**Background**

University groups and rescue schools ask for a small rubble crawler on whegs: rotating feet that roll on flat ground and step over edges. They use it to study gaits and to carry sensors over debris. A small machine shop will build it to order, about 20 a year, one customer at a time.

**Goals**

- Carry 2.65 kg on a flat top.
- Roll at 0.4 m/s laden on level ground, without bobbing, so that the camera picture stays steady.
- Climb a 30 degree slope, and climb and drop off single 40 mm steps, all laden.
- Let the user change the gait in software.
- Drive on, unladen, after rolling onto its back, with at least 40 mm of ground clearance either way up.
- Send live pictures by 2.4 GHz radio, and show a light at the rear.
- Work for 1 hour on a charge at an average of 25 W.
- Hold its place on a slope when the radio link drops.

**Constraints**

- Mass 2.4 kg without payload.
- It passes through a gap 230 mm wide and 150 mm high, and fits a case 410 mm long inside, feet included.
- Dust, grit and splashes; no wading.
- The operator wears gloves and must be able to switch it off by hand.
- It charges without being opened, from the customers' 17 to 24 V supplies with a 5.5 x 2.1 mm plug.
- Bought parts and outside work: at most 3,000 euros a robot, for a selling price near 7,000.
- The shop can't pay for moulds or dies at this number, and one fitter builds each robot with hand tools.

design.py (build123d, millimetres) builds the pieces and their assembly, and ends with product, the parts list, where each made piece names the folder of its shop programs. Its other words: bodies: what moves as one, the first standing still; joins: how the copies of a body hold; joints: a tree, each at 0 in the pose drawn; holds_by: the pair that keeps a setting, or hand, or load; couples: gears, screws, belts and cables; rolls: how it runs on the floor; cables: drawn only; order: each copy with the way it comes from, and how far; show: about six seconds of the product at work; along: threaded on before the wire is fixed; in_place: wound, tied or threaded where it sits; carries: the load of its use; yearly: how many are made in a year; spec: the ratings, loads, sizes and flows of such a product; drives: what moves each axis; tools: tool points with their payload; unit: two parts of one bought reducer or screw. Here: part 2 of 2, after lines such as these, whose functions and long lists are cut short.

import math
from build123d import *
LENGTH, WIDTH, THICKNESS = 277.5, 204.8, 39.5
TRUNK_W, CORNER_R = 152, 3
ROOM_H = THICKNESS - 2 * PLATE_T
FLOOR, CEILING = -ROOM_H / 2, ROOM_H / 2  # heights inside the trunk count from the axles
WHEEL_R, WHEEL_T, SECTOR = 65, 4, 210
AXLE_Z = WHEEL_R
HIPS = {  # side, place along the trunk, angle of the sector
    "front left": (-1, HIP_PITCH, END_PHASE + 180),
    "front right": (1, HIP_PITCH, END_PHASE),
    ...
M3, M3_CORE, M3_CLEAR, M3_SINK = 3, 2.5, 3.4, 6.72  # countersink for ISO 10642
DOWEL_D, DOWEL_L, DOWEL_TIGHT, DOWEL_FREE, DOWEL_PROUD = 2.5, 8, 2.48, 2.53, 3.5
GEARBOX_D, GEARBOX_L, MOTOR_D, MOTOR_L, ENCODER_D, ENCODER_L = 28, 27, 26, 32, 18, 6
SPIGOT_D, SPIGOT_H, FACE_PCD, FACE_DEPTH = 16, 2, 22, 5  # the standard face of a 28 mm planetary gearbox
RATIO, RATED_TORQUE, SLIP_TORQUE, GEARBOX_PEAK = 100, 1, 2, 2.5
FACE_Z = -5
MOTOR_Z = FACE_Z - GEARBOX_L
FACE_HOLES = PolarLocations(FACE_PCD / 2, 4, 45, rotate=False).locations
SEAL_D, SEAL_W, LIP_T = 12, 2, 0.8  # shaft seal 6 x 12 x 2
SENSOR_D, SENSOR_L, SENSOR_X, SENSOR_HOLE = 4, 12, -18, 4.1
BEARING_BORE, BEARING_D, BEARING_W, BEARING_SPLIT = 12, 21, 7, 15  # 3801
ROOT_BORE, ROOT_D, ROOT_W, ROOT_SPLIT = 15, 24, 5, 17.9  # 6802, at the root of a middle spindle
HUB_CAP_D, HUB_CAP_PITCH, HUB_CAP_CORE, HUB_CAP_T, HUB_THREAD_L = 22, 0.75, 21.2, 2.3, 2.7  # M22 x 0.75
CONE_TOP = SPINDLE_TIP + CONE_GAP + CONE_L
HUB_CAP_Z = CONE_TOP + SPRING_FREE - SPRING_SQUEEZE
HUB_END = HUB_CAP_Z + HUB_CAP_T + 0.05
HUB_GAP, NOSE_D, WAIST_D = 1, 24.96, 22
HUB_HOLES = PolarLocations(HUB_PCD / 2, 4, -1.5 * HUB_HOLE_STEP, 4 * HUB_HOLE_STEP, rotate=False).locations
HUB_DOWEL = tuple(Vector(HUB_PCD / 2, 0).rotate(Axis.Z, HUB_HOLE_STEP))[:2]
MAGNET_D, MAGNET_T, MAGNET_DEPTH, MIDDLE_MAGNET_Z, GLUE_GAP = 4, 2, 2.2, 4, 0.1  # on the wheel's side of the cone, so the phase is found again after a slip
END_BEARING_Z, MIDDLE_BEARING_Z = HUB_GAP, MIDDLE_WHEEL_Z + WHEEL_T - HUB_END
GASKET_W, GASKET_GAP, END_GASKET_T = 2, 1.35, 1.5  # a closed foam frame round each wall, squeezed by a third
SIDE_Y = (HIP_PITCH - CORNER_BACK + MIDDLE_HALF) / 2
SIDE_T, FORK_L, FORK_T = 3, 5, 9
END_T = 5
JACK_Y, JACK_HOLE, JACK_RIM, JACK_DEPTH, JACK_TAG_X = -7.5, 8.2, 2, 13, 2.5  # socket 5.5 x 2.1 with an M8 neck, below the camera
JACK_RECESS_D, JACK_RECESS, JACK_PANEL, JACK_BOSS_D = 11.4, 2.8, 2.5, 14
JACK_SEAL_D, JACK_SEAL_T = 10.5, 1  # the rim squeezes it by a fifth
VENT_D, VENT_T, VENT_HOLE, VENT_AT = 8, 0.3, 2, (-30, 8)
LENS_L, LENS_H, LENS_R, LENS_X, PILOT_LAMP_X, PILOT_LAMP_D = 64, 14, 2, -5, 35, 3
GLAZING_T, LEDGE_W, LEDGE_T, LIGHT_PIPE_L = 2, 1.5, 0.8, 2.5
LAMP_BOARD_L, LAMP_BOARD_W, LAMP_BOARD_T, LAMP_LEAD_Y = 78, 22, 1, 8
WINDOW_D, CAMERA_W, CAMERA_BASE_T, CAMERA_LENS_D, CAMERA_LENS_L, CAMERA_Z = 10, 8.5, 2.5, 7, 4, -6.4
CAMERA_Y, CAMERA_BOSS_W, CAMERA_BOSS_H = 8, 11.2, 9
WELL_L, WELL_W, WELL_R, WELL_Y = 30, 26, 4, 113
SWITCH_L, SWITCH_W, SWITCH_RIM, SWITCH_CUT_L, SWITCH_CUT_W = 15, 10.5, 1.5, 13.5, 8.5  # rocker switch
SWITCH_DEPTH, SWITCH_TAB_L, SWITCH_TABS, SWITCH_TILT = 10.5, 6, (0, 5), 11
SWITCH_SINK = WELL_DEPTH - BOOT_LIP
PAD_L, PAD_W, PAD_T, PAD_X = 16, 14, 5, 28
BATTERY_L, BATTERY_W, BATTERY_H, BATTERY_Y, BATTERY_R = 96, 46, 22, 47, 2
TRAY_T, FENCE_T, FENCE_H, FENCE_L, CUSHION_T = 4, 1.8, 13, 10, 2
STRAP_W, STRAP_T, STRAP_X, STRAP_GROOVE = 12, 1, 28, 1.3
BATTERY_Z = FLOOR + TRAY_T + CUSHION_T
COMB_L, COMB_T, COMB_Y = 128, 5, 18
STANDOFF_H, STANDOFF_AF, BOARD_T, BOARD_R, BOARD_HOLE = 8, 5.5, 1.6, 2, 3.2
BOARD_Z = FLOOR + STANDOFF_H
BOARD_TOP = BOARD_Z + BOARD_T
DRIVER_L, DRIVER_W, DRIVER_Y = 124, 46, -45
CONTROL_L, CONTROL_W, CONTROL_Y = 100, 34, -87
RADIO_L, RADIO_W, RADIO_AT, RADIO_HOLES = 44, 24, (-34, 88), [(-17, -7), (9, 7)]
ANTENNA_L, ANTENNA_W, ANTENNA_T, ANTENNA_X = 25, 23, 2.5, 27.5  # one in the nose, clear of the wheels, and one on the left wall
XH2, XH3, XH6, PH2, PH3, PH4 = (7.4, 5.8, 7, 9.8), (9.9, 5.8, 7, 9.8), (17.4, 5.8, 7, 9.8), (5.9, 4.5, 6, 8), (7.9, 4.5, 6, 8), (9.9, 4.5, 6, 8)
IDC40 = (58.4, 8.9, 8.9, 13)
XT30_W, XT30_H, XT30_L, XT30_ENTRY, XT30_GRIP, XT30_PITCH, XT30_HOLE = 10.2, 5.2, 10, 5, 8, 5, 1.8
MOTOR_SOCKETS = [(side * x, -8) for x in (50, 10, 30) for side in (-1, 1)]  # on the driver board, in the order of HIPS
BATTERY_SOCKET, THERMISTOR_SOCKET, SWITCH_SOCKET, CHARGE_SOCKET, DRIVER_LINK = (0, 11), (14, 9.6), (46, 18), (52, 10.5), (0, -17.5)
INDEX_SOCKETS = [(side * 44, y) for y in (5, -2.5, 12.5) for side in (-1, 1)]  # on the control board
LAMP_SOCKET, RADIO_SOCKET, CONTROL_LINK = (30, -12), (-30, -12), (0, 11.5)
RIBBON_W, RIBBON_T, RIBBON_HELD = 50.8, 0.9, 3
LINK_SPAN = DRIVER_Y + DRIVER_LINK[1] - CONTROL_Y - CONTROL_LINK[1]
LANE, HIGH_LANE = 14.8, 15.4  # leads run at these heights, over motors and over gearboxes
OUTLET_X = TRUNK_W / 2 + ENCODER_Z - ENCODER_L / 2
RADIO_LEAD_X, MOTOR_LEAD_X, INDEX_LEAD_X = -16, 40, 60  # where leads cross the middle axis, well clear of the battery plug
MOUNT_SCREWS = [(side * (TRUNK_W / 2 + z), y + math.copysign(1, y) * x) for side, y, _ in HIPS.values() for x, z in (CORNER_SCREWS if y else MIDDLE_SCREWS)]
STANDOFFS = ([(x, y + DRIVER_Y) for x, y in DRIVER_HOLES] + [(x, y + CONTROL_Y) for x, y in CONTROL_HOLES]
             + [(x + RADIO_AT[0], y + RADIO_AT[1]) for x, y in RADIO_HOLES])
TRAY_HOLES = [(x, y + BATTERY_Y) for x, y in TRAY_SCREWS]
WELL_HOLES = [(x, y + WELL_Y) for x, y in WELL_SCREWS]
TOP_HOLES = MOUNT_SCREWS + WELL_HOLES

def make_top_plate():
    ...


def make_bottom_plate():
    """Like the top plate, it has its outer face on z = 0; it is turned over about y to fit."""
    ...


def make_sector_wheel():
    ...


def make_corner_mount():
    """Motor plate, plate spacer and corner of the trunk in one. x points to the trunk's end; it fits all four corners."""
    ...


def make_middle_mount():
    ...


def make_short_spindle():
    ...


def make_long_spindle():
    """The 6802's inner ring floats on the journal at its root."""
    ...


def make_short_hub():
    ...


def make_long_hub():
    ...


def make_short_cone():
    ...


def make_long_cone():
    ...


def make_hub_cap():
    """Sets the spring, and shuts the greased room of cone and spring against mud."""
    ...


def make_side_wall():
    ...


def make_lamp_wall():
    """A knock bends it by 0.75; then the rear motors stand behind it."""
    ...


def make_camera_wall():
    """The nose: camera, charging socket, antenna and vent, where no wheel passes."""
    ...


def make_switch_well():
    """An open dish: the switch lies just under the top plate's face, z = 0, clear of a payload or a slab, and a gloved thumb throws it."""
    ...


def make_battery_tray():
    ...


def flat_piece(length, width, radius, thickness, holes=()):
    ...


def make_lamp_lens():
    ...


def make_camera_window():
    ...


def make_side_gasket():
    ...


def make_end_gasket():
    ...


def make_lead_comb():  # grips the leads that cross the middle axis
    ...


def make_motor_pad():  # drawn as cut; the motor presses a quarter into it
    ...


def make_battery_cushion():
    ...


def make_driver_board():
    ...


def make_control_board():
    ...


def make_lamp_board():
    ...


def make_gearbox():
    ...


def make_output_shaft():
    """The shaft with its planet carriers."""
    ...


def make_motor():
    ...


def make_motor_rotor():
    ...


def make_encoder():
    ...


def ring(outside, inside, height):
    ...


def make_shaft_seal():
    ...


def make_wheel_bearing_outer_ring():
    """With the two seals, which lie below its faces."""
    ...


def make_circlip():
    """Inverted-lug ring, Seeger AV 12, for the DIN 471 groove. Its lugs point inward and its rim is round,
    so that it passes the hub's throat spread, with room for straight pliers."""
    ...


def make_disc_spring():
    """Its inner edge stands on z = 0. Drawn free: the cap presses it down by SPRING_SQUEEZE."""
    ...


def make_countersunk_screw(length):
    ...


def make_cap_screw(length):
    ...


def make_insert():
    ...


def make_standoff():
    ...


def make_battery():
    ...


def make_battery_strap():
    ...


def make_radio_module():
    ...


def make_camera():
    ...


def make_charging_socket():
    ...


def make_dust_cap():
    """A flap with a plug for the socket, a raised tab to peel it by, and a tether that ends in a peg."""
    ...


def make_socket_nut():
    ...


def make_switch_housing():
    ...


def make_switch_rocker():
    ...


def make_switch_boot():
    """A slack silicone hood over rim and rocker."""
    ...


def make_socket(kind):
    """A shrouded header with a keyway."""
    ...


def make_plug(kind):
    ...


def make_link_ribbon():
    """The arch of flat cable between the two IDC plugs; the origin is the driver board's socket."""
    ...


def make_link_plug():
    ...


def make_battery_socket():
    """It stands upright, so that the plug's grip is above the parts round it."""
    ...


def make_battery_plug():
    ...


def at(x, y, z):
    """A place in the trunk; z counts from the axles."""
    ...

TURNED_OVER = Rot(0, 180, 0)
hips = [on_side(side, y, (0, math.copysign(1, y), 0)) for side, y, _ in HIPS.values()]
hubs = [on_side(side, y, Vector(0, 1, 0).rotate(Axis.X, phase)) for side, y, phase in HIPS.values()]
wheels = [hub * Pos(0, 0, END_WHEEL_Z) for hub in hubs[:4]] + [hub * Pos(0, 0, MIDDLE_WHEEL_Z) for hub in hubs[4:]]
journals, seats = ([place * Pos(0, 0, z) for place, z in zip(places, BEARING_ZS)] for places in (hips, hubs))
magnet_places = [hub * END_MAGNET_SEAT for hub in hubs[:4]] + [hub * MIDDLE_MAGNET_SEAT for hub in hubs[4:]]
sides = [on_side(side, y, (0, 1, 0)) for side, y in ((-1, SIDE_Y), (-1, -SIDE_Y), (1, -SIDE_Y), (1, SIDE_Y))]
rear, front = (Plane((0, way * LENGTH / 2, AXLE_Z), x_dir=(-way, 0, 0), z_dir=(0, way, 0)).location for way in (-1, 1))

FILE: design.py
jack = front * Pos(0, JACK_Y, -JACK_RIM)  # its rim is flush with the wall
antennas = [front * Pos(ANTENNA_X, 0, -END_T), sides[0] * Pos(0, 0, -SIDE_T - ANTENNA_T)]
pads = [(side * PAD_X, y) for side, y, _ in HIPS.values()]
roof, belly = at(0, 0, THICKNESS / 2), at(0, 0, -THICKNESS / 2)
switch = roof * Location((0, WELL_Y, -SWITCH_SINK), (0, 0, -90))
driver_top, control_top = at(0, DRIVER_Y, BOARD_TOP), at(0, CONTROL_Y, BOARD_TOP)

if __name__ == "__main__":
    corner_mount, middle_mount, short_spindle, long_spindle = make_corner_mount(), make_middle_mount(), make_short_spindle(), make_long_spindle()
    short_cone, long_cone, spring, hub_cap, circlip = make_short_cone(), make_long_cone(), make_disc_spring(), make_hub_cap(), make_circlip()
    short_hub, long_hub, wheel = make_short_hub(), make_long_hub(), make_sector_wheel()
    gearbox, shaft, motor, rotor, encoder = make_gearbox(), make_output_shaft(), make_motor(), make_motor_rotor(), make_encoder()
    side_wall, side_gasket, end_gasket, pad = make_side_wall(), make_side_gasket(), make_end_gasket(), make_motor_pad()
    seal, sensor, magnet = make_shaft_seal(), ring(SENSOR_D, 0, SENSOR_L), ring(MAGNET_D, 0, MAGNET_T)
    wheel_inner_ring, wheel_outer_ring = ring(BEARING_SPLIT, BEARING_BORE, BEARING_W), make_wheel_bearing_outer_ring()
    inner_ring, outer_ring = ring(ROOT_SPLIT, ROOT_BORE, ROOT_W), ring(ROOT_D, ROOT_SPLIT + 0.1, ROOT_W)
    dowel, insert, standoff, strap = ring(DOWEL_D, 0, DOWEL_L), make_insert(), make_standoff(), make_battery_strap()
    sunk_6, sunk_8 = make_countersunk_screw(6), make_countersunk_screw(8)
    cap_5, antenna = make_cap_screw(5), flat_piece(ANTENNA_L, ANTENNA_W, 1, ANTENNA_T)
    motor_socket, signal_socket, link_socket = make_socket(XH6), make_socket(PH3), make_socket(IDC40)
    motor_plug, signal_plug, link_plug = make_plug(XH6), make_plug(PH3), make_link_plug()
    link_places = [driver_top * Pos(*DRIVER_LINK), control_top * Pos(*CONTROL_LINK)]
    signal_places = [control_top * Pos(*spot) for spot in INDEX_SOCKETS]

    assembly = Compound(children=[
        belly * TURNED_OVER * make_bottom_plate(),  # Bottom plate-1
        roof * make_top_plate(),  # Top plate-1
        *[hip * corner_mount for hip in hips[:4]],  # Corner mount
        *[hip * middle_mount for hip in hips[4:]],  # Middle mount
        *[roof * Pos(x, y) * sunk_8 for x, y in TOP_HOLES],  # Top screw
        *[belly * Pos(x, y) * TURNED_OVER * sunk_8 for x, y in MOUNT_SCREWS + TRAY_HOLES],  # Bottom screw

        *[hip * gearbox for hip in hips],  # Gearbox
        *[hip * motor for hip in hips],  # Motor
        *[hip * encoder for hip in hips],  # Encoder
        *[hub * rotor for hub in hubs],  # Motor rotor
        *[hub * shaft for hub in hubs],  # Output shaft
        *[hip * hole * sunk_8 for hip in hips for hole in FACE_HOLES],  # Motor screw
        *[hip * Pos(0, 0, -LIP_T) * seal for hip in hips],  # Shaft seal
        *[hip * Pos(SENSOR_X, 0, -LIP_T - SENSOR_L) * sensor for hip in hips],  # Index sensor
        *[at(x, y, z) * pad for z in (FLOOR, CEILING - PAD_T) for x, y in pads],  # Motor pad

        *[hip * short_spindle for hip in hips[:4]],  # Short spindle
        *[hip * long_spindle for hip in hips[4:]],  # Long spindle
        *[place * wheel_inner_ring for place in journals],  # Wheel bearing inner ring
        *[place * wheel_outer_ring for place in seats],  # Wheel bearing outer ring
        *[place * Pos(0, 0, BEARING_W) * circlip for place in journals],  # Circlip
        *[hip * Pos(0, 0, HUB_GAP) * inner_ring for hip in hips[4:]],  # Bearing inner ring
        *[hub * Pos(0, 0, HUB_GAP) * outer_ring for hub in hubs[4:]],  # Bearing outer ring
        *[hub * short_hub for hub in hubs[:4]],  # Short hub
        *[hub * long_hub for hub in hubs[4:]],  # Long hub
        *[hub * short_cone for hub in hubs[:4]],  # Short cone
        *[hub * long_cone for hub in hubs[4:]],  # Long cone
        *[place * Pos(0, 0, CONE_TOP) * spring for place in seats],  # Disc spring
        *[place * Pos(0, 0, HUB_CAP_Z) * hub_cap for place in seats],  # Hub cap
        *[place * magnet for place in magnet_places],  # Index magnet
        *[place * Pos(*HUB_DOWEL, DOWEL_PROUD - DOWEL_L) * dowel for place in wheels],  # Wheel dowel
        *[place * wheel for place in wheels],  # Sector wheel
        *[place * Pos(0, 0, WHEEL_T) * hole * sunk_8 for place in wheels for hole in HUB_HOLES],  # Wheel screw

        *[place * side_wall for place in sides],  # Side wall
        *[place * Pos(0, 0, -SIDE_T) * side_gasket for place in sides],  # Side gasket
        *[place * Pos(0, 0, -END_GASKET_T) * end_gasket for place in (rear, front)],  # End gasket
        rear * make_lamp_wall(),  # Lamp wall-1
        rear * Pos(LENS_X, 0, -GLAZING_T) * make_lamp_lens(),  # Lamp lens-1
        rear * Pos(PILOT_LAMP_X, 0, -LIGHT_PIPE_L) * ring(PILOT_LAMP_D, 0, LIGHT_PIPE_L),  # Light pipe-1
        rear * Pos(0, 0, -END_T) * make_lamp_board(),  # Lamp board-1
        front * make_camera_wall(),  # Camera wall-1
        front * Pos(0, CAMERA_Y, -GLAZING_T) * make_camera_window(),  # Camera window-1
        front * Pos(0, CAMERA_Y, CAMERA_Z) * make_camera(),  # Camera-1
        jack * make_charging_socket(),  # Charging socket-1
        jack * Pos(0, 0, -JACK_SEAL_T) * ring(JACK_SEAL_D, 8, JACK_SEAL_T),  # Socket seal-1
        jack * Pos(0, 0, JACK_RIM) * make_dust_cap(),  # Dust cap-1
        front * Pos(0, JACK_Y, -JACK_RECESS - JACK_PANEL) * TURNED_OVER * make_socket_nut(),  # Socket nut-1
        front * Pos(*VENT_AT, -END_T - VENT_T) * ring(VENT_D, 0, VENT_T),  # Vent-1
        *[place * antenna for place in antennas],  # Antenna

        roof * Pos(0, WELL_Y) * make_switch_well(),  # Switch well-1
        switch * make_switch_boot(),  # Switch boot-1
        switch * make_switch_housing(),  # Main switch-1
        switch * Location((0, 0, SWITCH_RIM / 2), (0, SWITCH_TILT, 0)) * make_switch_rocker(),  # Switch rocker-1
        *[at(x, y, CEILING) * insert for x, y in WELL_HOLES],  # Well insert

        at(0, BATTERY_Y, FLOOR) * make_battery_tray(),  # Battery tray-1
        *[at(x, y, FLOOR) * TURNED_OVER * insert for x, y in TRAY_HOLES],  # Tray insert
        at(0, BATTERY_Y, FLOOR + TRAY_T) * make_battery_cushion(),  # Battery cushion-1
        at(0, BATTERY_Y, BATTERY_Z) * make_battery(),  # Battery-1
        *[at(x, BATTERY_Y, FLOOR) * strap for x in (-STRAP_X, STRAP_X)],  # Battery strap
        at(0, COMB_Y + COMB_T / 2, 0) * Rot(90, 0, 0) * make_lead_comb(),  # Lead comb-1

        *[at(x, y, FLOOR) * standoff for x, y in STANDOFFS],  # Standoff
        *[belly * Pos(x, y) * TURNED_OVER * sunk_6 for x, y in STANDOFFS],  # Standoff screw
        *[at(x, y, BOARD_TOP) * cap_5 for x, y in STANDOFFS],  # Board screw
        at(0, DRIVER_Y, BOARD_Z) * make_driver_board(),  # Driver board-1
        at(0, CONTROL_Y, BOARD_Z) * make_control_board(),  # Control board-1
        at(*RADIO_AT, BOARD_Z) * make_radio_module(),  # Radio module-1
        *[driver_top * Pos(*spot) * motor_socket for spot in MOTOR_SOCKETS],  # Motor socket
        *[driver_top * Pos(*spot) * motor_plug for spot in MOTOR_SOCKETS],  # Motor plug
        *[place * signal_socket for place in signal_places],  # Signal socket
        *[place * signal_plug for place in signal_places],  # Signal plug
        driver_top * Pos(*BATTERY_SOCKET) * make_battery_socket(),  # Battery socket-1
        driver_top * Pos(*BATTERY_SOCKET) * make_battery_plug(),  # Battery plug-1
        driver_top * Pos(*SWITCH_SOCKET) * make_socket(PH2),  # Switch socket-1
        driver_top * Pos(*SWITCH_SOCKET) * make_plug(PH2),  # Switch plug-1
        driver_top * Pos(*THERMISTOR_SOCKET) * make_socket(PH2),  # Thermistor socket-1
        driver_top * Pos(*THERMISTOR_SOCKET) * make_plug(PH2),  # Thermistor plug-1
        driver_top * Pos(*CHARGE_SOCKET) * make_socket(XH2),  # Charge socket-1
        driver_top * Pos(*CHARGE_SOCKET) * make_plug(XH2),  # Charge plug-1
        control_top * Pos(*LAMP_SOCKET) * make_socket(XH3),  # Lamp socket-1
        control_top * Pos(*LAMP_SOCKET) * make_plug(XH3),  # Lamp plug-1
        control_top * Pos(*RADIO_SOCKET) * make_socket(PH4),  # Radio socket-1
        control_top * Pos(*RADIO_SOCKET) * make_plug(PH4),  # Radio plug-1
        *[place * link_socket for place in link_places],  # Link socket
        *[place * link_plug for place in link_places],  # Link plug
        link_places[0] * make_link_ribbon(),  # Link ribbon-1
    ])


# ---------------------------------------------------------------- wiring

def cable(d, finish, through):
    return {"d": d, "finish": finish, "through": [["trunk", [round(v, 2) for v in point], [round(v, 3) for v in way]] for point, way in through]}


def lead(d, finish, *corners):
    """A lead along straight runs in the trunk, with bends of more than three diameters' radius."""
    points = [Vector(x, y, AXLE_Z + z) for x, y, z in corners]
    ways = [(b - a).normalized() for a, b in zip(points, points[1:])]
    through = [(points[0], ways[0])]
    for corner, before, after in zip(points[1:], ways, ways[1:]):
        reach = 3.2 * d * math.tan(math.radians(before.get_angle(after)) / 2)
        through += [(corner - before * reach, before), (corner + after * reach, after)]
    through.append((points[-1], ways[-1]))
    return cable(d, finish, through)


def into_plug(spot, board_y, kind, z=LANE):
    """The last two corners of a lead that comes down into a plug."""
    return (spot[0], spot[1] + board_y, z), (spot[0], spot[1] + board_y, BOARD_TOP + kind[3])


def motor_lead(n):
    side, y, _ = list(HIPS.values())[n]
    x, way, lane, socket = side * OUTLET_X, -math.copysign(1, y), side * MOTOR_LEAD_X, MOTOR_SOCKETS[n][0]
    start = y + way * (ENCODER_D / 2 + 1)
    run = ([(x, 86, LANE), (lane, 56, LANE), (lane, -34, LANE)], [(socket, -86, LANE)], [(socket, -26, 12), (socket, -38, LANE)])[n // 2]
    return lead(3.2, "black rubber", (x, start, 0), (x, start + way * 8, 0), *run, *into_plug(MOTOR_SOCKETS[n], DRIVER_Y, XH6))


def index_lead(n):
    side, y, _ = list(HIPS.values())[n]
    x, start, z = side * (TRUNK_W / 2 - LIP_T - SENSOR_L), y + math.copysign(1, y) * SENSOR_X, HIGH_LANE
    run = ([(side * INDEX_LEAD_X, 84, z), (side * INDEX_LEAD_X, -62, z)], [(side * 55, start, z)], [(side * 56.5, -36, z), (side * 56.5, -60, z)])[n // 2]
    return lead(2, "grey plastic", (x, start, 0), (side * 55, start, 0), *run, *into_plug(INDEX_SOCKETS[n], CONTROL_Y, PH3, z))


def switch_lead(n):
    y, tip = WELL_Y - SWITCH_TABS[n], THICKNESS / 2 - SWITCH_SINK - SWITCH_DEPTH - SWITCH_TAB_L
    x, low = SWITCH_SOCKET[0] - 1 + 2 * n, FLOOR + 2.5 + 3 * n
    return lead(1.2, "red plastic", (0, y, tip), (0, y, low), (0, 92 + 3 * n, low), (x, 88 + 3 * n, low), (x, 76, HIGH_LANE), *into_plug((x, SWITCH_SOCKET[1]), DRIVER_Y, PH2, HIGH_LANE))


def ribbon_core():
    """The ribbon's red edge, way 1."""
    r = LINK_SPAN / 2
    centre = Vector(-(RIBBON_W + RIBBON_T) / 2, DRIVER_Y + DRIVER_LINK[1] - r, AXLE_Z + BOARD_TOP + IDC40[3])
    return cable(RIBBON_T, "red plastic", [(centre + Vector(0, r, 0).rotate(Axis.X, a), Vector(0, 0, 1).rotate(Axis.X, a)) for a in range(0, 181, 45)])


def battery_lead(way, colour):
    """The sag between the middle encoders is the slack for the plug."""
    x, y, z = way * XT30_PITCH / 2, DRIVER_Y + BATTERY_SOCKET[1] + XT30_H / 2, BOARD_TOP + XT30_L + XT30_GRIP - 2
    return lead(2.6, colour, (x, BATTERY_Y - BATTERY_W / 2, 2), (x, 13, 2), (x, 0, -8), (x, y + 10, z), (x, y, z))


def thermistor_lead(way):
    """From the pack's thermistor, through the comb above the battery leads and between the middle encoders."""
    x, pin = way * 0.7, THERMISTOR_SOCKET[0] + way
    return lead(1, "white plastic", (x, BATTERY_Y - BATTERY_W / 2, 6), (x, 12, 6), (x, 2, LANE), (x, -8 + way, LANE), (pin, -20 + way, LANE),
                *into_plug((pin, THERMISTOR_SOCKET[1]), DRIVER_Y, PH2))


def charge_lead(way, colour):
    x, tag, y = CHARGE_SOCKET[0] + way * 1.25, way * JACK_TAG_X, 100 + way * 1.5
    return lead(1.4, colour, (tag, LENGTH / 2 - JACK_RIM - JACK_DEPTH, JACK_Y), (tag, y, JACK_Y), (x, y - 6, JACK_Y), (x, 76, HIGH_LANE), *into_plug((x, CHARGE_SOCKET[1]), DRIVER_Y, XH2, HIGH_LANE))


RADIO_Z, RADIO_EDGE = BOARD_TOP + 1.5, RADIO_AT[0] + RADIO_L / 2
POLES = ((-1, "red rubber"), (1, "black rubber"))
# Motor, index, lamp, radio and camera leads have several cores, and the antennas' are coaxial: each is drawn as its jacket
leads = [
    *[battery_lead(*pole) for pole in POLES],
    *[thermistor_lead(way) for way in (-1, 1)],
    *[charge_lead(*pole) for pole in POLES],
    *[switch_lead(n) for n in range(2)],
    *[motor_lead(n) for n in range(6)],
    *[index_lead(n) for n in range(6)],
    ribbon_core(),
    lead(2, "blue plastic", (0, END_T - LENGTH / 2, LAMP_LEAD_Y), (0, -126, LAMP_LEAD_Y), (0, -114, LANE), (0, -106, LANE), *into_plug(LAMP_SOCKET, CONTROL_Y, XH3)),
    lead(2, "yellow plastic", (RADIO_EDGE, RADIO_AT[1] + 6, RADIO_Z), (-3, RADIO_AT[1] + 6, RADIO_Z), (-3, 78, LANE), (-3, 66, LANE), (RADIO_LEAD_X, 40, LANE), (RADIO_LEAD_X, -10, LANE),
         (-24, -22, LANE), (-24, -80, LANE), *into_plug(RADIO_SOCKET, CONTROL_Y, PH4)),
    lead(1.4, "black plastic", (0, LENGTH / 2 + CAMERA_Z - CAMERA_BASE_T, CAMERA_Y), (0, 125, CAMERA_Y), (-4, 121, -3), (-4.5, 102, -3), (-4.5, 92, -12), (-3, RADIO_AT[1] - 6, RADIO_Z), (RADIO_EDGE, RADIO_AT[1] - 6, RADIO_Z)),
    lead(1.1, "grey plastic", (RADIO_EDGE - RADIO_L + 6, RADIO_AT[1] + RADIO_W / 2, RADIO_Z), (RADIO_EDGE - RADIO_L + 6, 103, RADIO_Z), (-40, 110, -15.6), (-38, 130, -15.6), (-38, LENGTH / 2 - END_T, -10)),
    lead(1.1, "grey plastic", (RADIO_EDGE - RADIO_L, RADIO_AT[1] + 3, RADIO_Z), (-62, RADIO_AT[1] + 3, RADIO_Z), (-62, SIDE_Y, 0), (SIDE_T + ANTENNA_T - TRUNK_W / 2, SIDE_Y, 0)),
]


# ---------------------------------------------------------------- product

def copies(name, count, group=0):
    """The names of one group of count copies."""
    return [f"{name}-{group * count + k + 1}" for k in range(count)]


def put(names, way=None, travel=60):
    return {"put": names if isinstance(names, list) else [names], **({"from": list(way), "travel": travel} if way else {})}


def group(name, *steps):
    return {"group": name, "steps": list(steps)}


def made(name, material, finish, **more):
    return {name: {"folder": name.lower().replace(" ", "_"), "material": material, "finish": finish, **more}}


def bought(name, material, finish, grams, **more):
    return {"bought": name, "material": material, "finish": finish, "grams": grams, **more}


ABOVE, BELOW, AHEAD, BEHIND, LEFT, RIGHT = (0, 0, 1), (0, 0, -1), (0, 1, 0), (0, -1, 0), (-1, 0, 0), (1, 0, 0)
OUT = [(side, 0, 0) for side, _, _ in HIPS.values()]
IN = [(-side, 0, 0) for side, _, _ in HIPS.values()]
MOUNTS, HUBS = copies("Corner mount", 4) + copies("Middle mount", 2), copies("Short hub", 4) + copies("Long hub", 2)
SPINDLES, CONES = copies("Short spindle", 4) + copies("Long spindle", 2), copies("Short cone", 4) + copies("Long cone", 2)
DRIVER_SOCKETS = copies("Motor socket", 6) + ["Battery socket-1", "Thermistor socket-1", "Switch socket-1", "Charge socket-1", "Link socket-1"]
CONTROL_SOCKETS = copies("Signal socket", 6) + ["Lamp socket-1", "Radio socket-1", "Link socket-2"]
PLUGS = copies("Motor plug", 6) + copies("Signal plug", 6) + ["Thermistor plug-1", "Switch plug-1", "Charge plug-1", "Lamp plug-1", "Radio plug-1"]
LINK_PLUGS = copies("Link plug", 2)

CARBON = "phenolic laminate"
GEAR_MOTOR = "planetary gear motor 28 mm with encoder, 12 V 15 W, 100:1, 94 rpm idle, 1 N m at 79 rpm, 2.5 N m peak, ball-bearing output for 100 N"
STAINLESS = "stainless steel 304"
WHEEL_BEARING = "double-row angular contact ball bearing 3801-2RS, 12 x 21 x 7, sealed, 1.55 kN static"
ROCKER = "miniature snap-in rocker switch KCD11 with silicone sealing boot, unmarked, 1-pole, 3 A"
BLACK, BLACK_ANODISED, BLACK_SCREW = "#17181a plastic", "#1a1b1d anodised aluminium", "blackened steel"


def cap_thread(male, z0, z1):
    return [{"male": male, "d": HUB_CAP_D, "pitch": HUB_CAP_PITCH, "from": [0, 0, z0], "to": [0, 0, z1]}]


def drive_steps(n):
    return group(f"drive {n + 1}", put(MOUNTS[n]), put([f"{part}-{n + 1}" for part in ("Gearbox", "Output shaft", "Motor", "Motor rotor", "Encoder")], IN[n]),
                 group(f"spindle {n + 1}", put(SPINDLES[n]), put(f"Shaft seal-{n + 1}", IN[n])), put(f"@spindle {n + 1}", OUT[n]),
                 put(copies("Motor screw", 4, n), OUT[n]), put(f"Index sensor-{n + 1}", IN[n], 90))


def wall_steps(name, gasket, way, *fittings):
    return group(name, put(name), put(gasket, way), *fittings)


def end_steps(name, wall, left):
    return group(name, put(f"@{wall}"), put(f"@drive {left}", LEFT), put(f"@drive {left + 1}", RIGHT))


def wheel_steps(n):
    hub = [put(HUBS[n]), put(f"Index magnet-{n + 1}", Plane(magnet_places[n]).z_dir, 30), put(f"Wheel dowel-{n + 1}", OUT[n]),
           put([f"Wheel bearing {part} ring-{n + 1}" for part in ("inner", "outer")], IN[n])]
    if n >= 4:
        hub.append(put([f"Bearing {part} ring-{n - 3}" for part in ("inner", "outer")], IN[n]))
    onto_spindle = [f"@hub {n + 1}", f"Circlip-{n + 1}", CONES[n], f"Disc spring-{n + 1}", f"Hub cap-{n + 1}", f"Sector wheel-{n + 1}", copies("Wheel screw", 4, n)]
    return [group(f"hub {n + 1}", *hub), *[put(part, OUT[n]) for part in onto_spindle]]


product = {
    "name": "Hexapod robot with sector wheels",
    "yearly": 20,
    "pieces": {
        **made("Top plate", CARBON, "#74767a plastic"),
        **made("Bottom plate", CARBON, "#74767a plastic"),
        **made("Sector wheel", CARBON, "#222426 plastic"),
        **made("Corner mount", "aluminium 6061-T6", "#454a4a anodised aluminium"),
        **made("Middle mount", "aluminium 6061-T6", BLACK_ANODISED),
        **made("Short spindle", "aluminium 7075-T6", BLACK_ANODISED),
        **made("Long spindle", "aluminium 7075-T6", BLACK_ANODISED),
        **made("Short hub", "aluminium 7075-T6", BLACK_ANODISED, threads=cap_thread(False, END_BEARING_Z + HUB_END, END_BEARING_Z + HUB_END - HUB_THREAD_L)),
        **made("Long hub", "aluminium 7075-T6", BLACK_ANODISED, threads=cap_thread(False, MIDDLE_BEARING_Z + HUB_END, MIDDLE_BEARING_Z + HUB_END - HUB_THREAD_L)),
        **made("Hub cap", "aluminium 7075-T6", BLACK_ANODISED, threads=cap_thread(True, 0, HUB_CAP_T)),
        **made("Short cone", "phosphor bronze", "bronze"),
        **made("Long cone", "phosphor bronze", "bronze"),
        **made("Side wall", "PA12", BLACK),
        **made("Lamp wall", "PA12", BLACK),
        **made("Camera wall", "PA12", BLACK),
        **made("Switch well", "PA12", BLACK),
        **made("Battery tray", "PA12", BLACK),
        **made("Lamp lens", "acrylic", "#c4dcff plastic"),
        **made("Camera window", "acrylic", "clear"),
        **made("Side gasket", "foam", "black foam"),
        **made("End gasket", "foam", "black foam"),
        **made("Lead comb", "foam", "black foam"),
        **made("Motor pad", "foam", "black foam"),
        **made("Battery cushion", "foam", "black foam"),
        **made("Driver board", "FR4", "green plastic"),
        **made("Control board", "FR4", "green plastic"),
        **made("Lamp board", "FR4", "white plastic"),
        "Gearbox": bought(GEAR_MOTOR, "steel", "steel", 46, threads=[
            {"male": False, "d": M3, "pitch": 0.5, "from": [hole.position.X, hole.position.Y, FACE_Z], "to": [hole.position.X, hole.position.Y, FACE_Z - FACE_DEPTH]} for hole in FACE_HOLES]),
        "Output shaft": bought(GEAR_MOTOR, "stainless steel 420, hardened", "steel", 35),
        "Motor": bought(GEAR_MOTOR, "steel", "zinc steel", 48),
        "Motor rotor": bought(GEAR_MOTOR, "steel and copper", "copper", 26),
        "Encoder": bought(GEAR_MOTOR, "PA6", BLACK, 4),
        "Shaft seal": bought("rotary shaft seal 6 x 12 x 2, nbr", "rubber", "black rubber", 0.3),
        "Index sensor": bought("magnetic index sensor 4 x 12, 3.3 V, 1.5 mT, three-core lead", "brass", "nickel", 1),
        "Index magnet": {"bought": "MAGNET 4x2"},
        "Wheel bearing inner ring": bought(WHEEL_BEARING, "stainless steel 420, hardened", "steel", 3),  # the balls are left out
        "Wheel bearing outer ring": bought(WHEEL_BEARING, "stainless steel 420, hardened", "steel", 5),
        "Circlip": bought("inverted-lug shaft circlip Seeger AV 12, 12 x 1, groove 11.5 x 1.1", "spring steel", "blackened spring steel", 0.54),
        "Disc spring": bought("disc spring DIN 2093 B, 20 x 10.2 x 0.8, 748 N", "spring steel 51CrV4", "phosphated, dark grey", 1.46, flexible=True),
        "Bearing inner ring": {"bought": "BEARING 6802"},  # sealed on both sides; balls and seals are left out
        "Bearing outer ring": {"bought": "BEARING 6802"},
        # every screw goes in with medium thread locker; the countersunk heads, the plates on the mounts, the gearboxes' faces
        # and the spindles' feet are bedded in non-setting gasket compound, which keeps out splashes
        "Top screw": {"bought": "ISO10642 M3x8", "material": STAINLESS, "finish": "steel"},
        "Bottom screw": {"bought": "ISO10642 M3x8", "material": STAINLESS, "finish": "steel"},
        "Standoff screw": {"bought": "ISO10642 M3x6", "material": STAINLESS, "finish": "steel"},
        "Wheel screw": {"bought": "ISO10642 M3x8", "material": STAINLESS, "finish": BLACK_SCREW},
        "Motor screw": {"bought": "ISO10642 M3x8", "material": STAINLESS, "finish": BLACK_SCREW},
        "Board screw": {"bought": "ISO4762 M3x5"},
        "Wheel dowel": {"bought": "ISO2338 2.5x8", "material": STAINLESS},
        "Well insert": {"bought": "INSERT M3x4"},
        "Tray insert": {"bought": "INSERT M3x4"},
        "Socket nut": {"bought": "ISO4035 M8x1"},
        "Charging socket": {"bought": "JACK 5.5x2.1"},
        "Socket seal": bought("flat sealing washer 8 x 10.5 x 1, silicone", "silicone", "black rubber", 0.05),
        "Dust cap": bought("silicone dust cap with pull tab and tether, for a 5.5 x 2.1 socket", "silicone", "black rubber", 0.4),
        "Vent": bought("self-adhesive pressure vent 8 mm, ePTFE membrane on a polyester backing", "PET", "white plastic", 0.02),
        "Standoff": bought("hexagon standoff M3 x 8, female-female, 5.5 across flats, brass", "brass", "brass", 1.41, threads=[
            {"male": False, "d": M3, "pitch": 0.5, "from": [0, 0, z], "to": [0, 0, STANDOFF_H / 2]} for z in (0, STANDOFF_H)]),
        "Main switch": bought(ROCKER, "PA6", BLACK, 1.4),
        "Switch rocker": bought(ROCKER, "PA6", BLACK, 0.5),
        "Switch boot": bought(ROCKER, "silicone", "black rubber", 0.2),
        "Battery": bought("lithium polymer battery pack 3S 11.1 V 3 Ah 25C with protection board, and thermistor 10k B3950 on its own lead", "lithium polymer", "#2a5db0 plastic", 230),
        "Battery strap": bought("hook-and-loop strap 12 x 200", "fabric", "#c0281e fabric", 2),
        "Radio module": bought("Wi-Fi video and command radio, ready-made circuit board 44 x 24 with antenna diversity, 5 V 1.5 W", "FR4", "#1c3f7a plastic", 9),

        "Antenna": bought("self-adhesive inverted-F antenna 2.4 GHz with its own ground plane, for use beside metal, with coaxial lead", "PET", BLACK, 2),
        "Camera": bought("camera module 8.5 x 8.5, 2 megapixels, 3.3 V, with lead", "ABS", BLACK, 1),
        "Light pipe": bought("light pipe 3 mm, green", "PC", "#35d06a plastic", 0.1),
        "Motor socket": bought("JST XH header, 6-way, 3 A", "PA6", "white plastic", 0.7),
        "Motor plug": bought("JST XH plug, 6-way, 3 A", "PA6", "white plastic", 0.6),
        "Charge socket": bought("JST XH header, 2-way, 3 A", "PA6", "white plastic", 0.3),
        "Charge plug": bought("JST XH plug, 2-way, 3 A", "PA6", "white plastic", 0.2),
        "Lamp socket": bought("JST XH header, 3-way, 3 A", "PA6", "white plastic", 0.4),
        "Lamp plug": bought("JST XH plug, 3-way, 3 A", "PA6", "white plastic", 0.3),
        "Signal socket": bought("JST PH header, 3-way, 2 A", "PA6", "white plastic", 0.2),
        "Signal plug": bought("JST PH plug, 3-way, 2 A", "PA6", "white plastic", 0.2),
        "Switch socket": bought("JST PH header, 2-way, 2 A", "PA6", "white plastic", 0.2),
        "Switch plug": bought("JST PH plug, 2-way, 2 A", "PA6", "white plastic", 0.1),
        "Thermistor socket": bought("JST PH header, 2-way, 2 A", "PA6", "white plastic", 0.2),
        "Thermistor plug": bought("JST PH plug, 2-way, 2 A", "PA6", "white plastic", 0.1),
        "Radio socket": bought("JST PH header, 4-way, 2 A", "PA6", "white plastic", 0.3),
        "Radio plug": bought("JST PH plug, 4-way, 2 A", "PA6", "white plastic", 0.2),
        "Battery socket": bought("XT30UPB upright board connector, 15 A, 30 A peak", "PA6", "yellow plastic", 1.5),
        "Battery plug": bought("XT30U plug with its leads at a right angle, 15 A, 30 A peak", "PA6", "yellow plastic", 1),
        "Link socket": bought("IDC box header, 2 x 20 at 2.54", "PA6", BLACK, 4),
        "Link plug": bought("IDC plug, 2 x 20 at 2.54", "PA6", BLACK, 4),
        "Link ribbon": bought("ribbon cable, 40-way, 1.27 pitch", "PVC", "grey plastic", 1),
    },
    "bodies": {
        "trunk": ["Bottom plate-1"],
        # cone and hub turn as one until the cone slips
        **{f"{name} wheel": [f"Sector wheel-{n + 1}", HUBS[n], CONES[n], *copies("Wheel screw", 4, n), *([f"Bearing outer ring-{n - 3}"] if n >= 4 else []),
                             *[f"{part}-{n + 1}" for part in ("Output shaft", "Disc spring", "Hub cap", "Wheel bearing outer ring", "Index magnet", "Wheel dowel")]]
           for n, name in enumerate(HIPS)},
        **{f"{name} rotor": [f"Motor rotor-{n + 1}"] for n, name in enumerate(HIPS)},
        "rocker": ["Switch rocker-1"],
    },
    "joins": [
        *[[f"Shaft seal-{n + 1}", SPINDLES[n], "press"] for n in range(6)],
        *[[f"Index sensor-{n + 1}", MOUNTS[n], "glue"] for n in range(6)],
        *[[f"Index magnet-{n + 1}", HUBS[n], "glue"] for n in range(6)],
        *[[CONES[n], f"Output shaft-{n + 1}", "glue"] for n in range(6)],
        *[[f"Wheel dowel-{n + 1}", HUBS[n], "press"] for n in range(6)],
        *[[f"Wheel bearing outer ring-{n + 1}", HUBS[n], "press"] for n in range(6)],
        *[[f"Bearing outer ring-{n}", f"Long hub-{n}", "press"] for n in (1, 2)],
        *[[f"Circlip-{n + 1}", SPINDLES[n], "snap"] for n in range(6)],
        *[[pad, plate, "glue"] for k, plate in enumerate(("Bottom plate-1", "Top plate-1")) for pad in copies("Motor pad", 6, k)],
        *[[gasket, wall, "glue"] for gasket, wall in zip(copies("Side gasket", 4) + copies("End gasket", 2), copies("Side wall", 4) + ["Lamp wall-1", "Camera wall-1"])],
        *[[part, "Lamp wall-1", "glue"] for part in ("Lamp lens-1", "Light pipe-1", "Lamp board-1")],
        *[[part, "Camera wall-1", "glue"] for part in ("Camera window-1", "Camera-1", "Antenna-1", "Vent-1")],
        ["Antenna-2", "Side wall-1", "glue"],
        ["Battery cushion-1", "Battery tray-1", "glue"],
        ["Lead comb-1", "Bottom plate-1", "glue"],
        ["Switch well-1", "Top plate-1", "glue"],  # bonded all round, which seals the lid
        ["Main switch-1", "Switch well-1", "snap"],
        *[["Dust cap-1", part, "press"] for part in ("Charging socket-1", "Camera wall-1")],
        # the inserts are melted in with their knurls
        *[[insert, "Switch well-1", "press"] for insert in copies("Well insert", 2)],
        *[[insert, "Battery tray-1", "press"] for insert in copies("Tray insert", 4)],
        *[[strap, part, "tie"] for strap in copies("Battery strap", 2) for part in ("Battery-1", "Battery tray-1")],
        *[[socket, "Driver board-1", "solder"] for socket in DRIVER_SOCKETS],
        *[[socket, "Control board-1", "solder"] for socket in CONTROL_SOCKETS],
        # contact springs and friction locks hold the plugs
        *[[plug, plug.replace("plug", "socket"), "press"] for plug in PLUGS + LINK_PLUGS + ["Battery plug-1"]],
        *[["Link ribbon-1", plug, "crimp"] for plug in LINK_PLUGS],
    ],
    "joints": [
        *[{"name": name, "type": "hinge", "on": "trunk", "moves": f"{name} wheel", "at": list(place.position), "axis": LEFT} for name, place in zip(HIPS, wheels)],
        *[{"name": f"{name} motor", "type": "hinge", "on": "trunk", "moves": f"{name} rotor", "at": list((hip * Pos(0, 0, MOTOR_Z)).position), "axis": LEFT} for name, hip in zip(HIPS, hips)],
        {"name": "main switch", "type": "hinge", "on": "trunk", "moves": "rocker", "at": list((switch * Pos(0, 0, SWITCH_RIM / 2)).position), "axis": RIGHT,
         "range": [-2 * SWITCH_TILT, 0], "holds_by": ["Main switch-1", "Switch rocker-1"]},
    ],
    "couples": [{"follows": f"{name} motor", "drive": name, "ratio": RATIO, "between": [f"Motor rotor-{n + 1}", f"Output shaft-{n + 1}"], "unit": True} for n, name in enumerate(HIPS)],
    # The motor has 12 mN m/A, 1.6 ohms and 0.15 A idle; through 100:1 at an efficiency of 0.73 that is 0.88 N m/A.
    # On 11.1 V it rolls at 84 rpm, and gives 1 N m at 70 rpm with 1.3 A, which warms the winding by 2.7 W or 50 K.
    # The bridge limits it to 2.8 A, 2.3 N m (3 A and 2.5 N m at worst), from a full pack down to a hot motor on 9.9 V.
    # Laden, a middle wheel needs 0.9 N m on 32 degrees and 1.7 N m on a step. The cone slips at 2 N m, so that is the peak at the wheel,
    # driving or braking: in a jam at 84 rpm the rotor's 0.35 J go into 10 degrees of slip, and the next pass of the index gives the phase again.
    "drives": [{"joint": name, "by": [f"Motor-{n + 1}", f"Motor rotor-{n + 1}"], "rated": RATED_TORQUE, "peak": SLIP_TORQUE, "speed": 500, "brake": False} for n, name in enumerate(HIPS)],
    "tools": [{"on": "Top plate-1", "at": list(roof.position), "payload_kg": 2.65}],
    "carries": [{"on": ["Top plate-1"], "newtons": 26}],
    "rolls": {"along": AHEAD, "wheels": [[name, f"Sector wheel-{n + 1}"] for n, name in enumerate(HIPS)]},
    # Rails
    #   pack   11.1 V (12.6 V full), 17 A peak for 2 s: battery, two 16 AWG leads, XT30, 15 A blade fuse on the driver board.
    #          Its own protection board balances the cells and cuts off on over-charge, deep discharge and heat.
    #   charge 17 to 24 V, 1.3 A from a mains adapter: socket in the nose, two leads, XH plug, a 2 A resettable fuse, a diode that
    #          keeps the socket dead, an electrolytic capacitor that damps the surge of plugging in, and an LT3652 that charges
    #          at 1.5 A up to 12.6 V. A live plug holds the motor rail off.
    #          The pack's thermistor reaches the charger's NTC pin by two leads and a PH plug: it charges from 1 to 37 C only, and not with that plug out.
    #   motor  11.1 V, 7.8 A rated, 17 A peak: from the fuse through the cut-off transistor (0.55 W at the peak) to six bridges,
    #          each with a shunt and a comparator that chops its current at 2.8 A.
    #   5 V    1 A: from the fuse through a 1.1 A resettable fuse, the main switch (two leads) and an R-78E regulator,
    #          over the ribbon to the control board, and on to lamp (0.15 A) and radio (0.3 A).
    #   3.3 V  0.25 A: regulator on the control board, for controller, inertial unit, current amplifiers, encoders and index sensors.
    # Loads and inputs
    #   motors, encoders  one six-core lead each (22 AWG pair, 3 A) to an XH socket at its bridge; commands, counts and each motor's
    #                     current pass over the ribbon. The controller ramps reversals, and rests a wheel that has stalled or slipped for 2 s.
    #   index sensors     one three-core lead each to a PH socket on the control board.
    #   lamp              three-core lead to an XH socket, which takes no sensor's plug; a transistor on the control board switches
    #                     the strip, the green point shows 5 V.
    #   radio             four-core lead to the controller's serial port; the camera and both antennas plug into the radio.
    #   stop              the main switch works the cut-off transistor directly and takes the motor rail away; so does the operator's stop
    #                     command, by the controller's STOP way in the ribbon. A halt or 0.5 s without radio leaves the rail on, and
    #                     the motors hold their wheels. There are no brakes: a bridge with no command (a reset) shorts its winding,
    #                     and the laden robot creeps down 32 degrees at 20 mm/s. On low voltage the controller lays the trunk on the ground.
    "cables": leads,
    "order": [
        *[drive_steps(n) for n in range(6)],
        wall_steps("Side wall-1", "Side gasket-1", LEFT, put("Antenna-2", RIGHT)),
        *[wall_steps(f"Side wall-{n}", f"Side gasket-{n}", way) for n, way in ((2, LEFT), (3, RIGHT), (4, RIGHT))],
        wall_steps("Lamp wall-1", "End gasket-1", BEHIND, put(["Lamp lens-1", "Light pipe-1"], BEHIND), put("Lamp board-1", AHEAD)),
        wall_steps("Camera wall-1", "End gasket-2", AHEAD, put(["Camera window-1", "Socket seal-1"], AHEAD), put("Charging socket-1", AHEAD), put("Socket nut-1", BEHIND),
                   put("Dust cap-1", AHEAD), put(["Camera-1", "Antenna-1", "Vent-1"], BEHIND)),
        # Mounts and walls are pushed together end-on in a jig, so that each gasket is squeezed squarely and none is dragged.
        end_steps("nose", "Camera wall-1", 1),
        end_steps("tail", "Lamp wall-1", 3),
        group("frame", put("@nose"), *[put(f"@{part}", BEHIND) for part in ("Side wall-1", "Side wall-4", "drive 5", "drive 6", "Side wall-2", "Side wall-3", "tail")]),
        put("Bottom plate-1"),
        put(copies("Motor pad", 6), ABOVE),
        put("@frame", ABOVE),
        put(copies("Bottom screw", len(MOUNT_SCREWS)), BELOW),
        put(copies("Standoff", len(STANDOFFS)), ABOVE),
        group("battery", put("Battery tray-1"), put(copies("Tray insert", 4), BELOW), put("Battery cushion-1", ABOVE), put("Battery-1", ABOVE),
              {"put": copies("Battery strap", 2), "in_place": "wound"}),
        put("@battery", ABOVE),
        put("Lead comb-1", ABOVE),
        put(copies("Bottom screw", len(MOUNT_SCREWS + TRAY_HOLES))[len(MOUNT_SCREWS):] + copies("Standoff screw", len(STANDOFFS)), BELOW),
        group("driver", put("Driver board-1"), put(DRIVER_SOCKETS, ABOVE)),
        put("@driver", ABOVE),
        group("control", put("Control board-1"), put(CONTROL_SOCKETS, ABOVE)),
        put("@control", ABOVE),
        put("Radio module-1", ABOVE),
        put(copies("Board screw", len(STANDOFFS)), ABOVE),
        # each plug comes on its lead, and the switch's hangs from the lid
        put(PLUGS, ABOVE),
        group("link", put("Link ribbon-1"), put(LINK_PLUGS, BELOW)),
        put("@link", ABOVE),
        put("Battery plug-1", ABOVE),
        group("well", put("Switch well-1"), put(copies("Well insert", 2), ABOVE), put(["Main switch-1", "Switch rocker-1", "Switch boot-1"], ABOVE)),
        group("lid", put("Top plate-1"), put(copies("Motor pad", 6, 1), BELOW), put("@well", BELOW), put(copies("Top screw", len(TOP_HOLES))[-2:], ABOVE)),
        put("@lid", ABOVE),
        put(copies("Top screw", len(MOUNT_SCREWS)), ABOVE),
        *[step for n in range(6) for step in wheel_steps(n)],
    ],
    "show": [
        {"light": True, "seconds": 0.5},
        {"move": {"roll": 800}, "seconds": 3.5, "steady": True},
        {"move": {"roll": 0}, "seconds": 2.5, "steady": True},
    ],
    "spec": {"size": [None, WIDTH, None], "grams": 2400, "volts": 11.1, "watts": 25, "run_hours": 1,
             "loads": [*[{"joint": name, "newton_metres": GEARBOX_PEAK} for name in ("front left", "middle left")],  # one hip of each kind
                       # a laden landing from 45 mm presses each mount down on its wheel
                       *[{"on": MOUNTS[n], "newtons": 580, "way": BELOW, "at": list((hips[n] * Pos(0, 0, FACE_Z)).position + Vector(0, 0, ROOM_H / 2))} for n in (0, 5)],
                       {"on": "Side wall-2", "newtons": 100, "way": RIGHT}, {"on": "Camera wall-1", "newtons": 100, "way": BEHIND},
                       {"on": "Lamp wall-1", "newtons": 100, "way": AHEAD}, {"on": "Switch well-1", "newtons": 50, "way": BELOW}]},
}
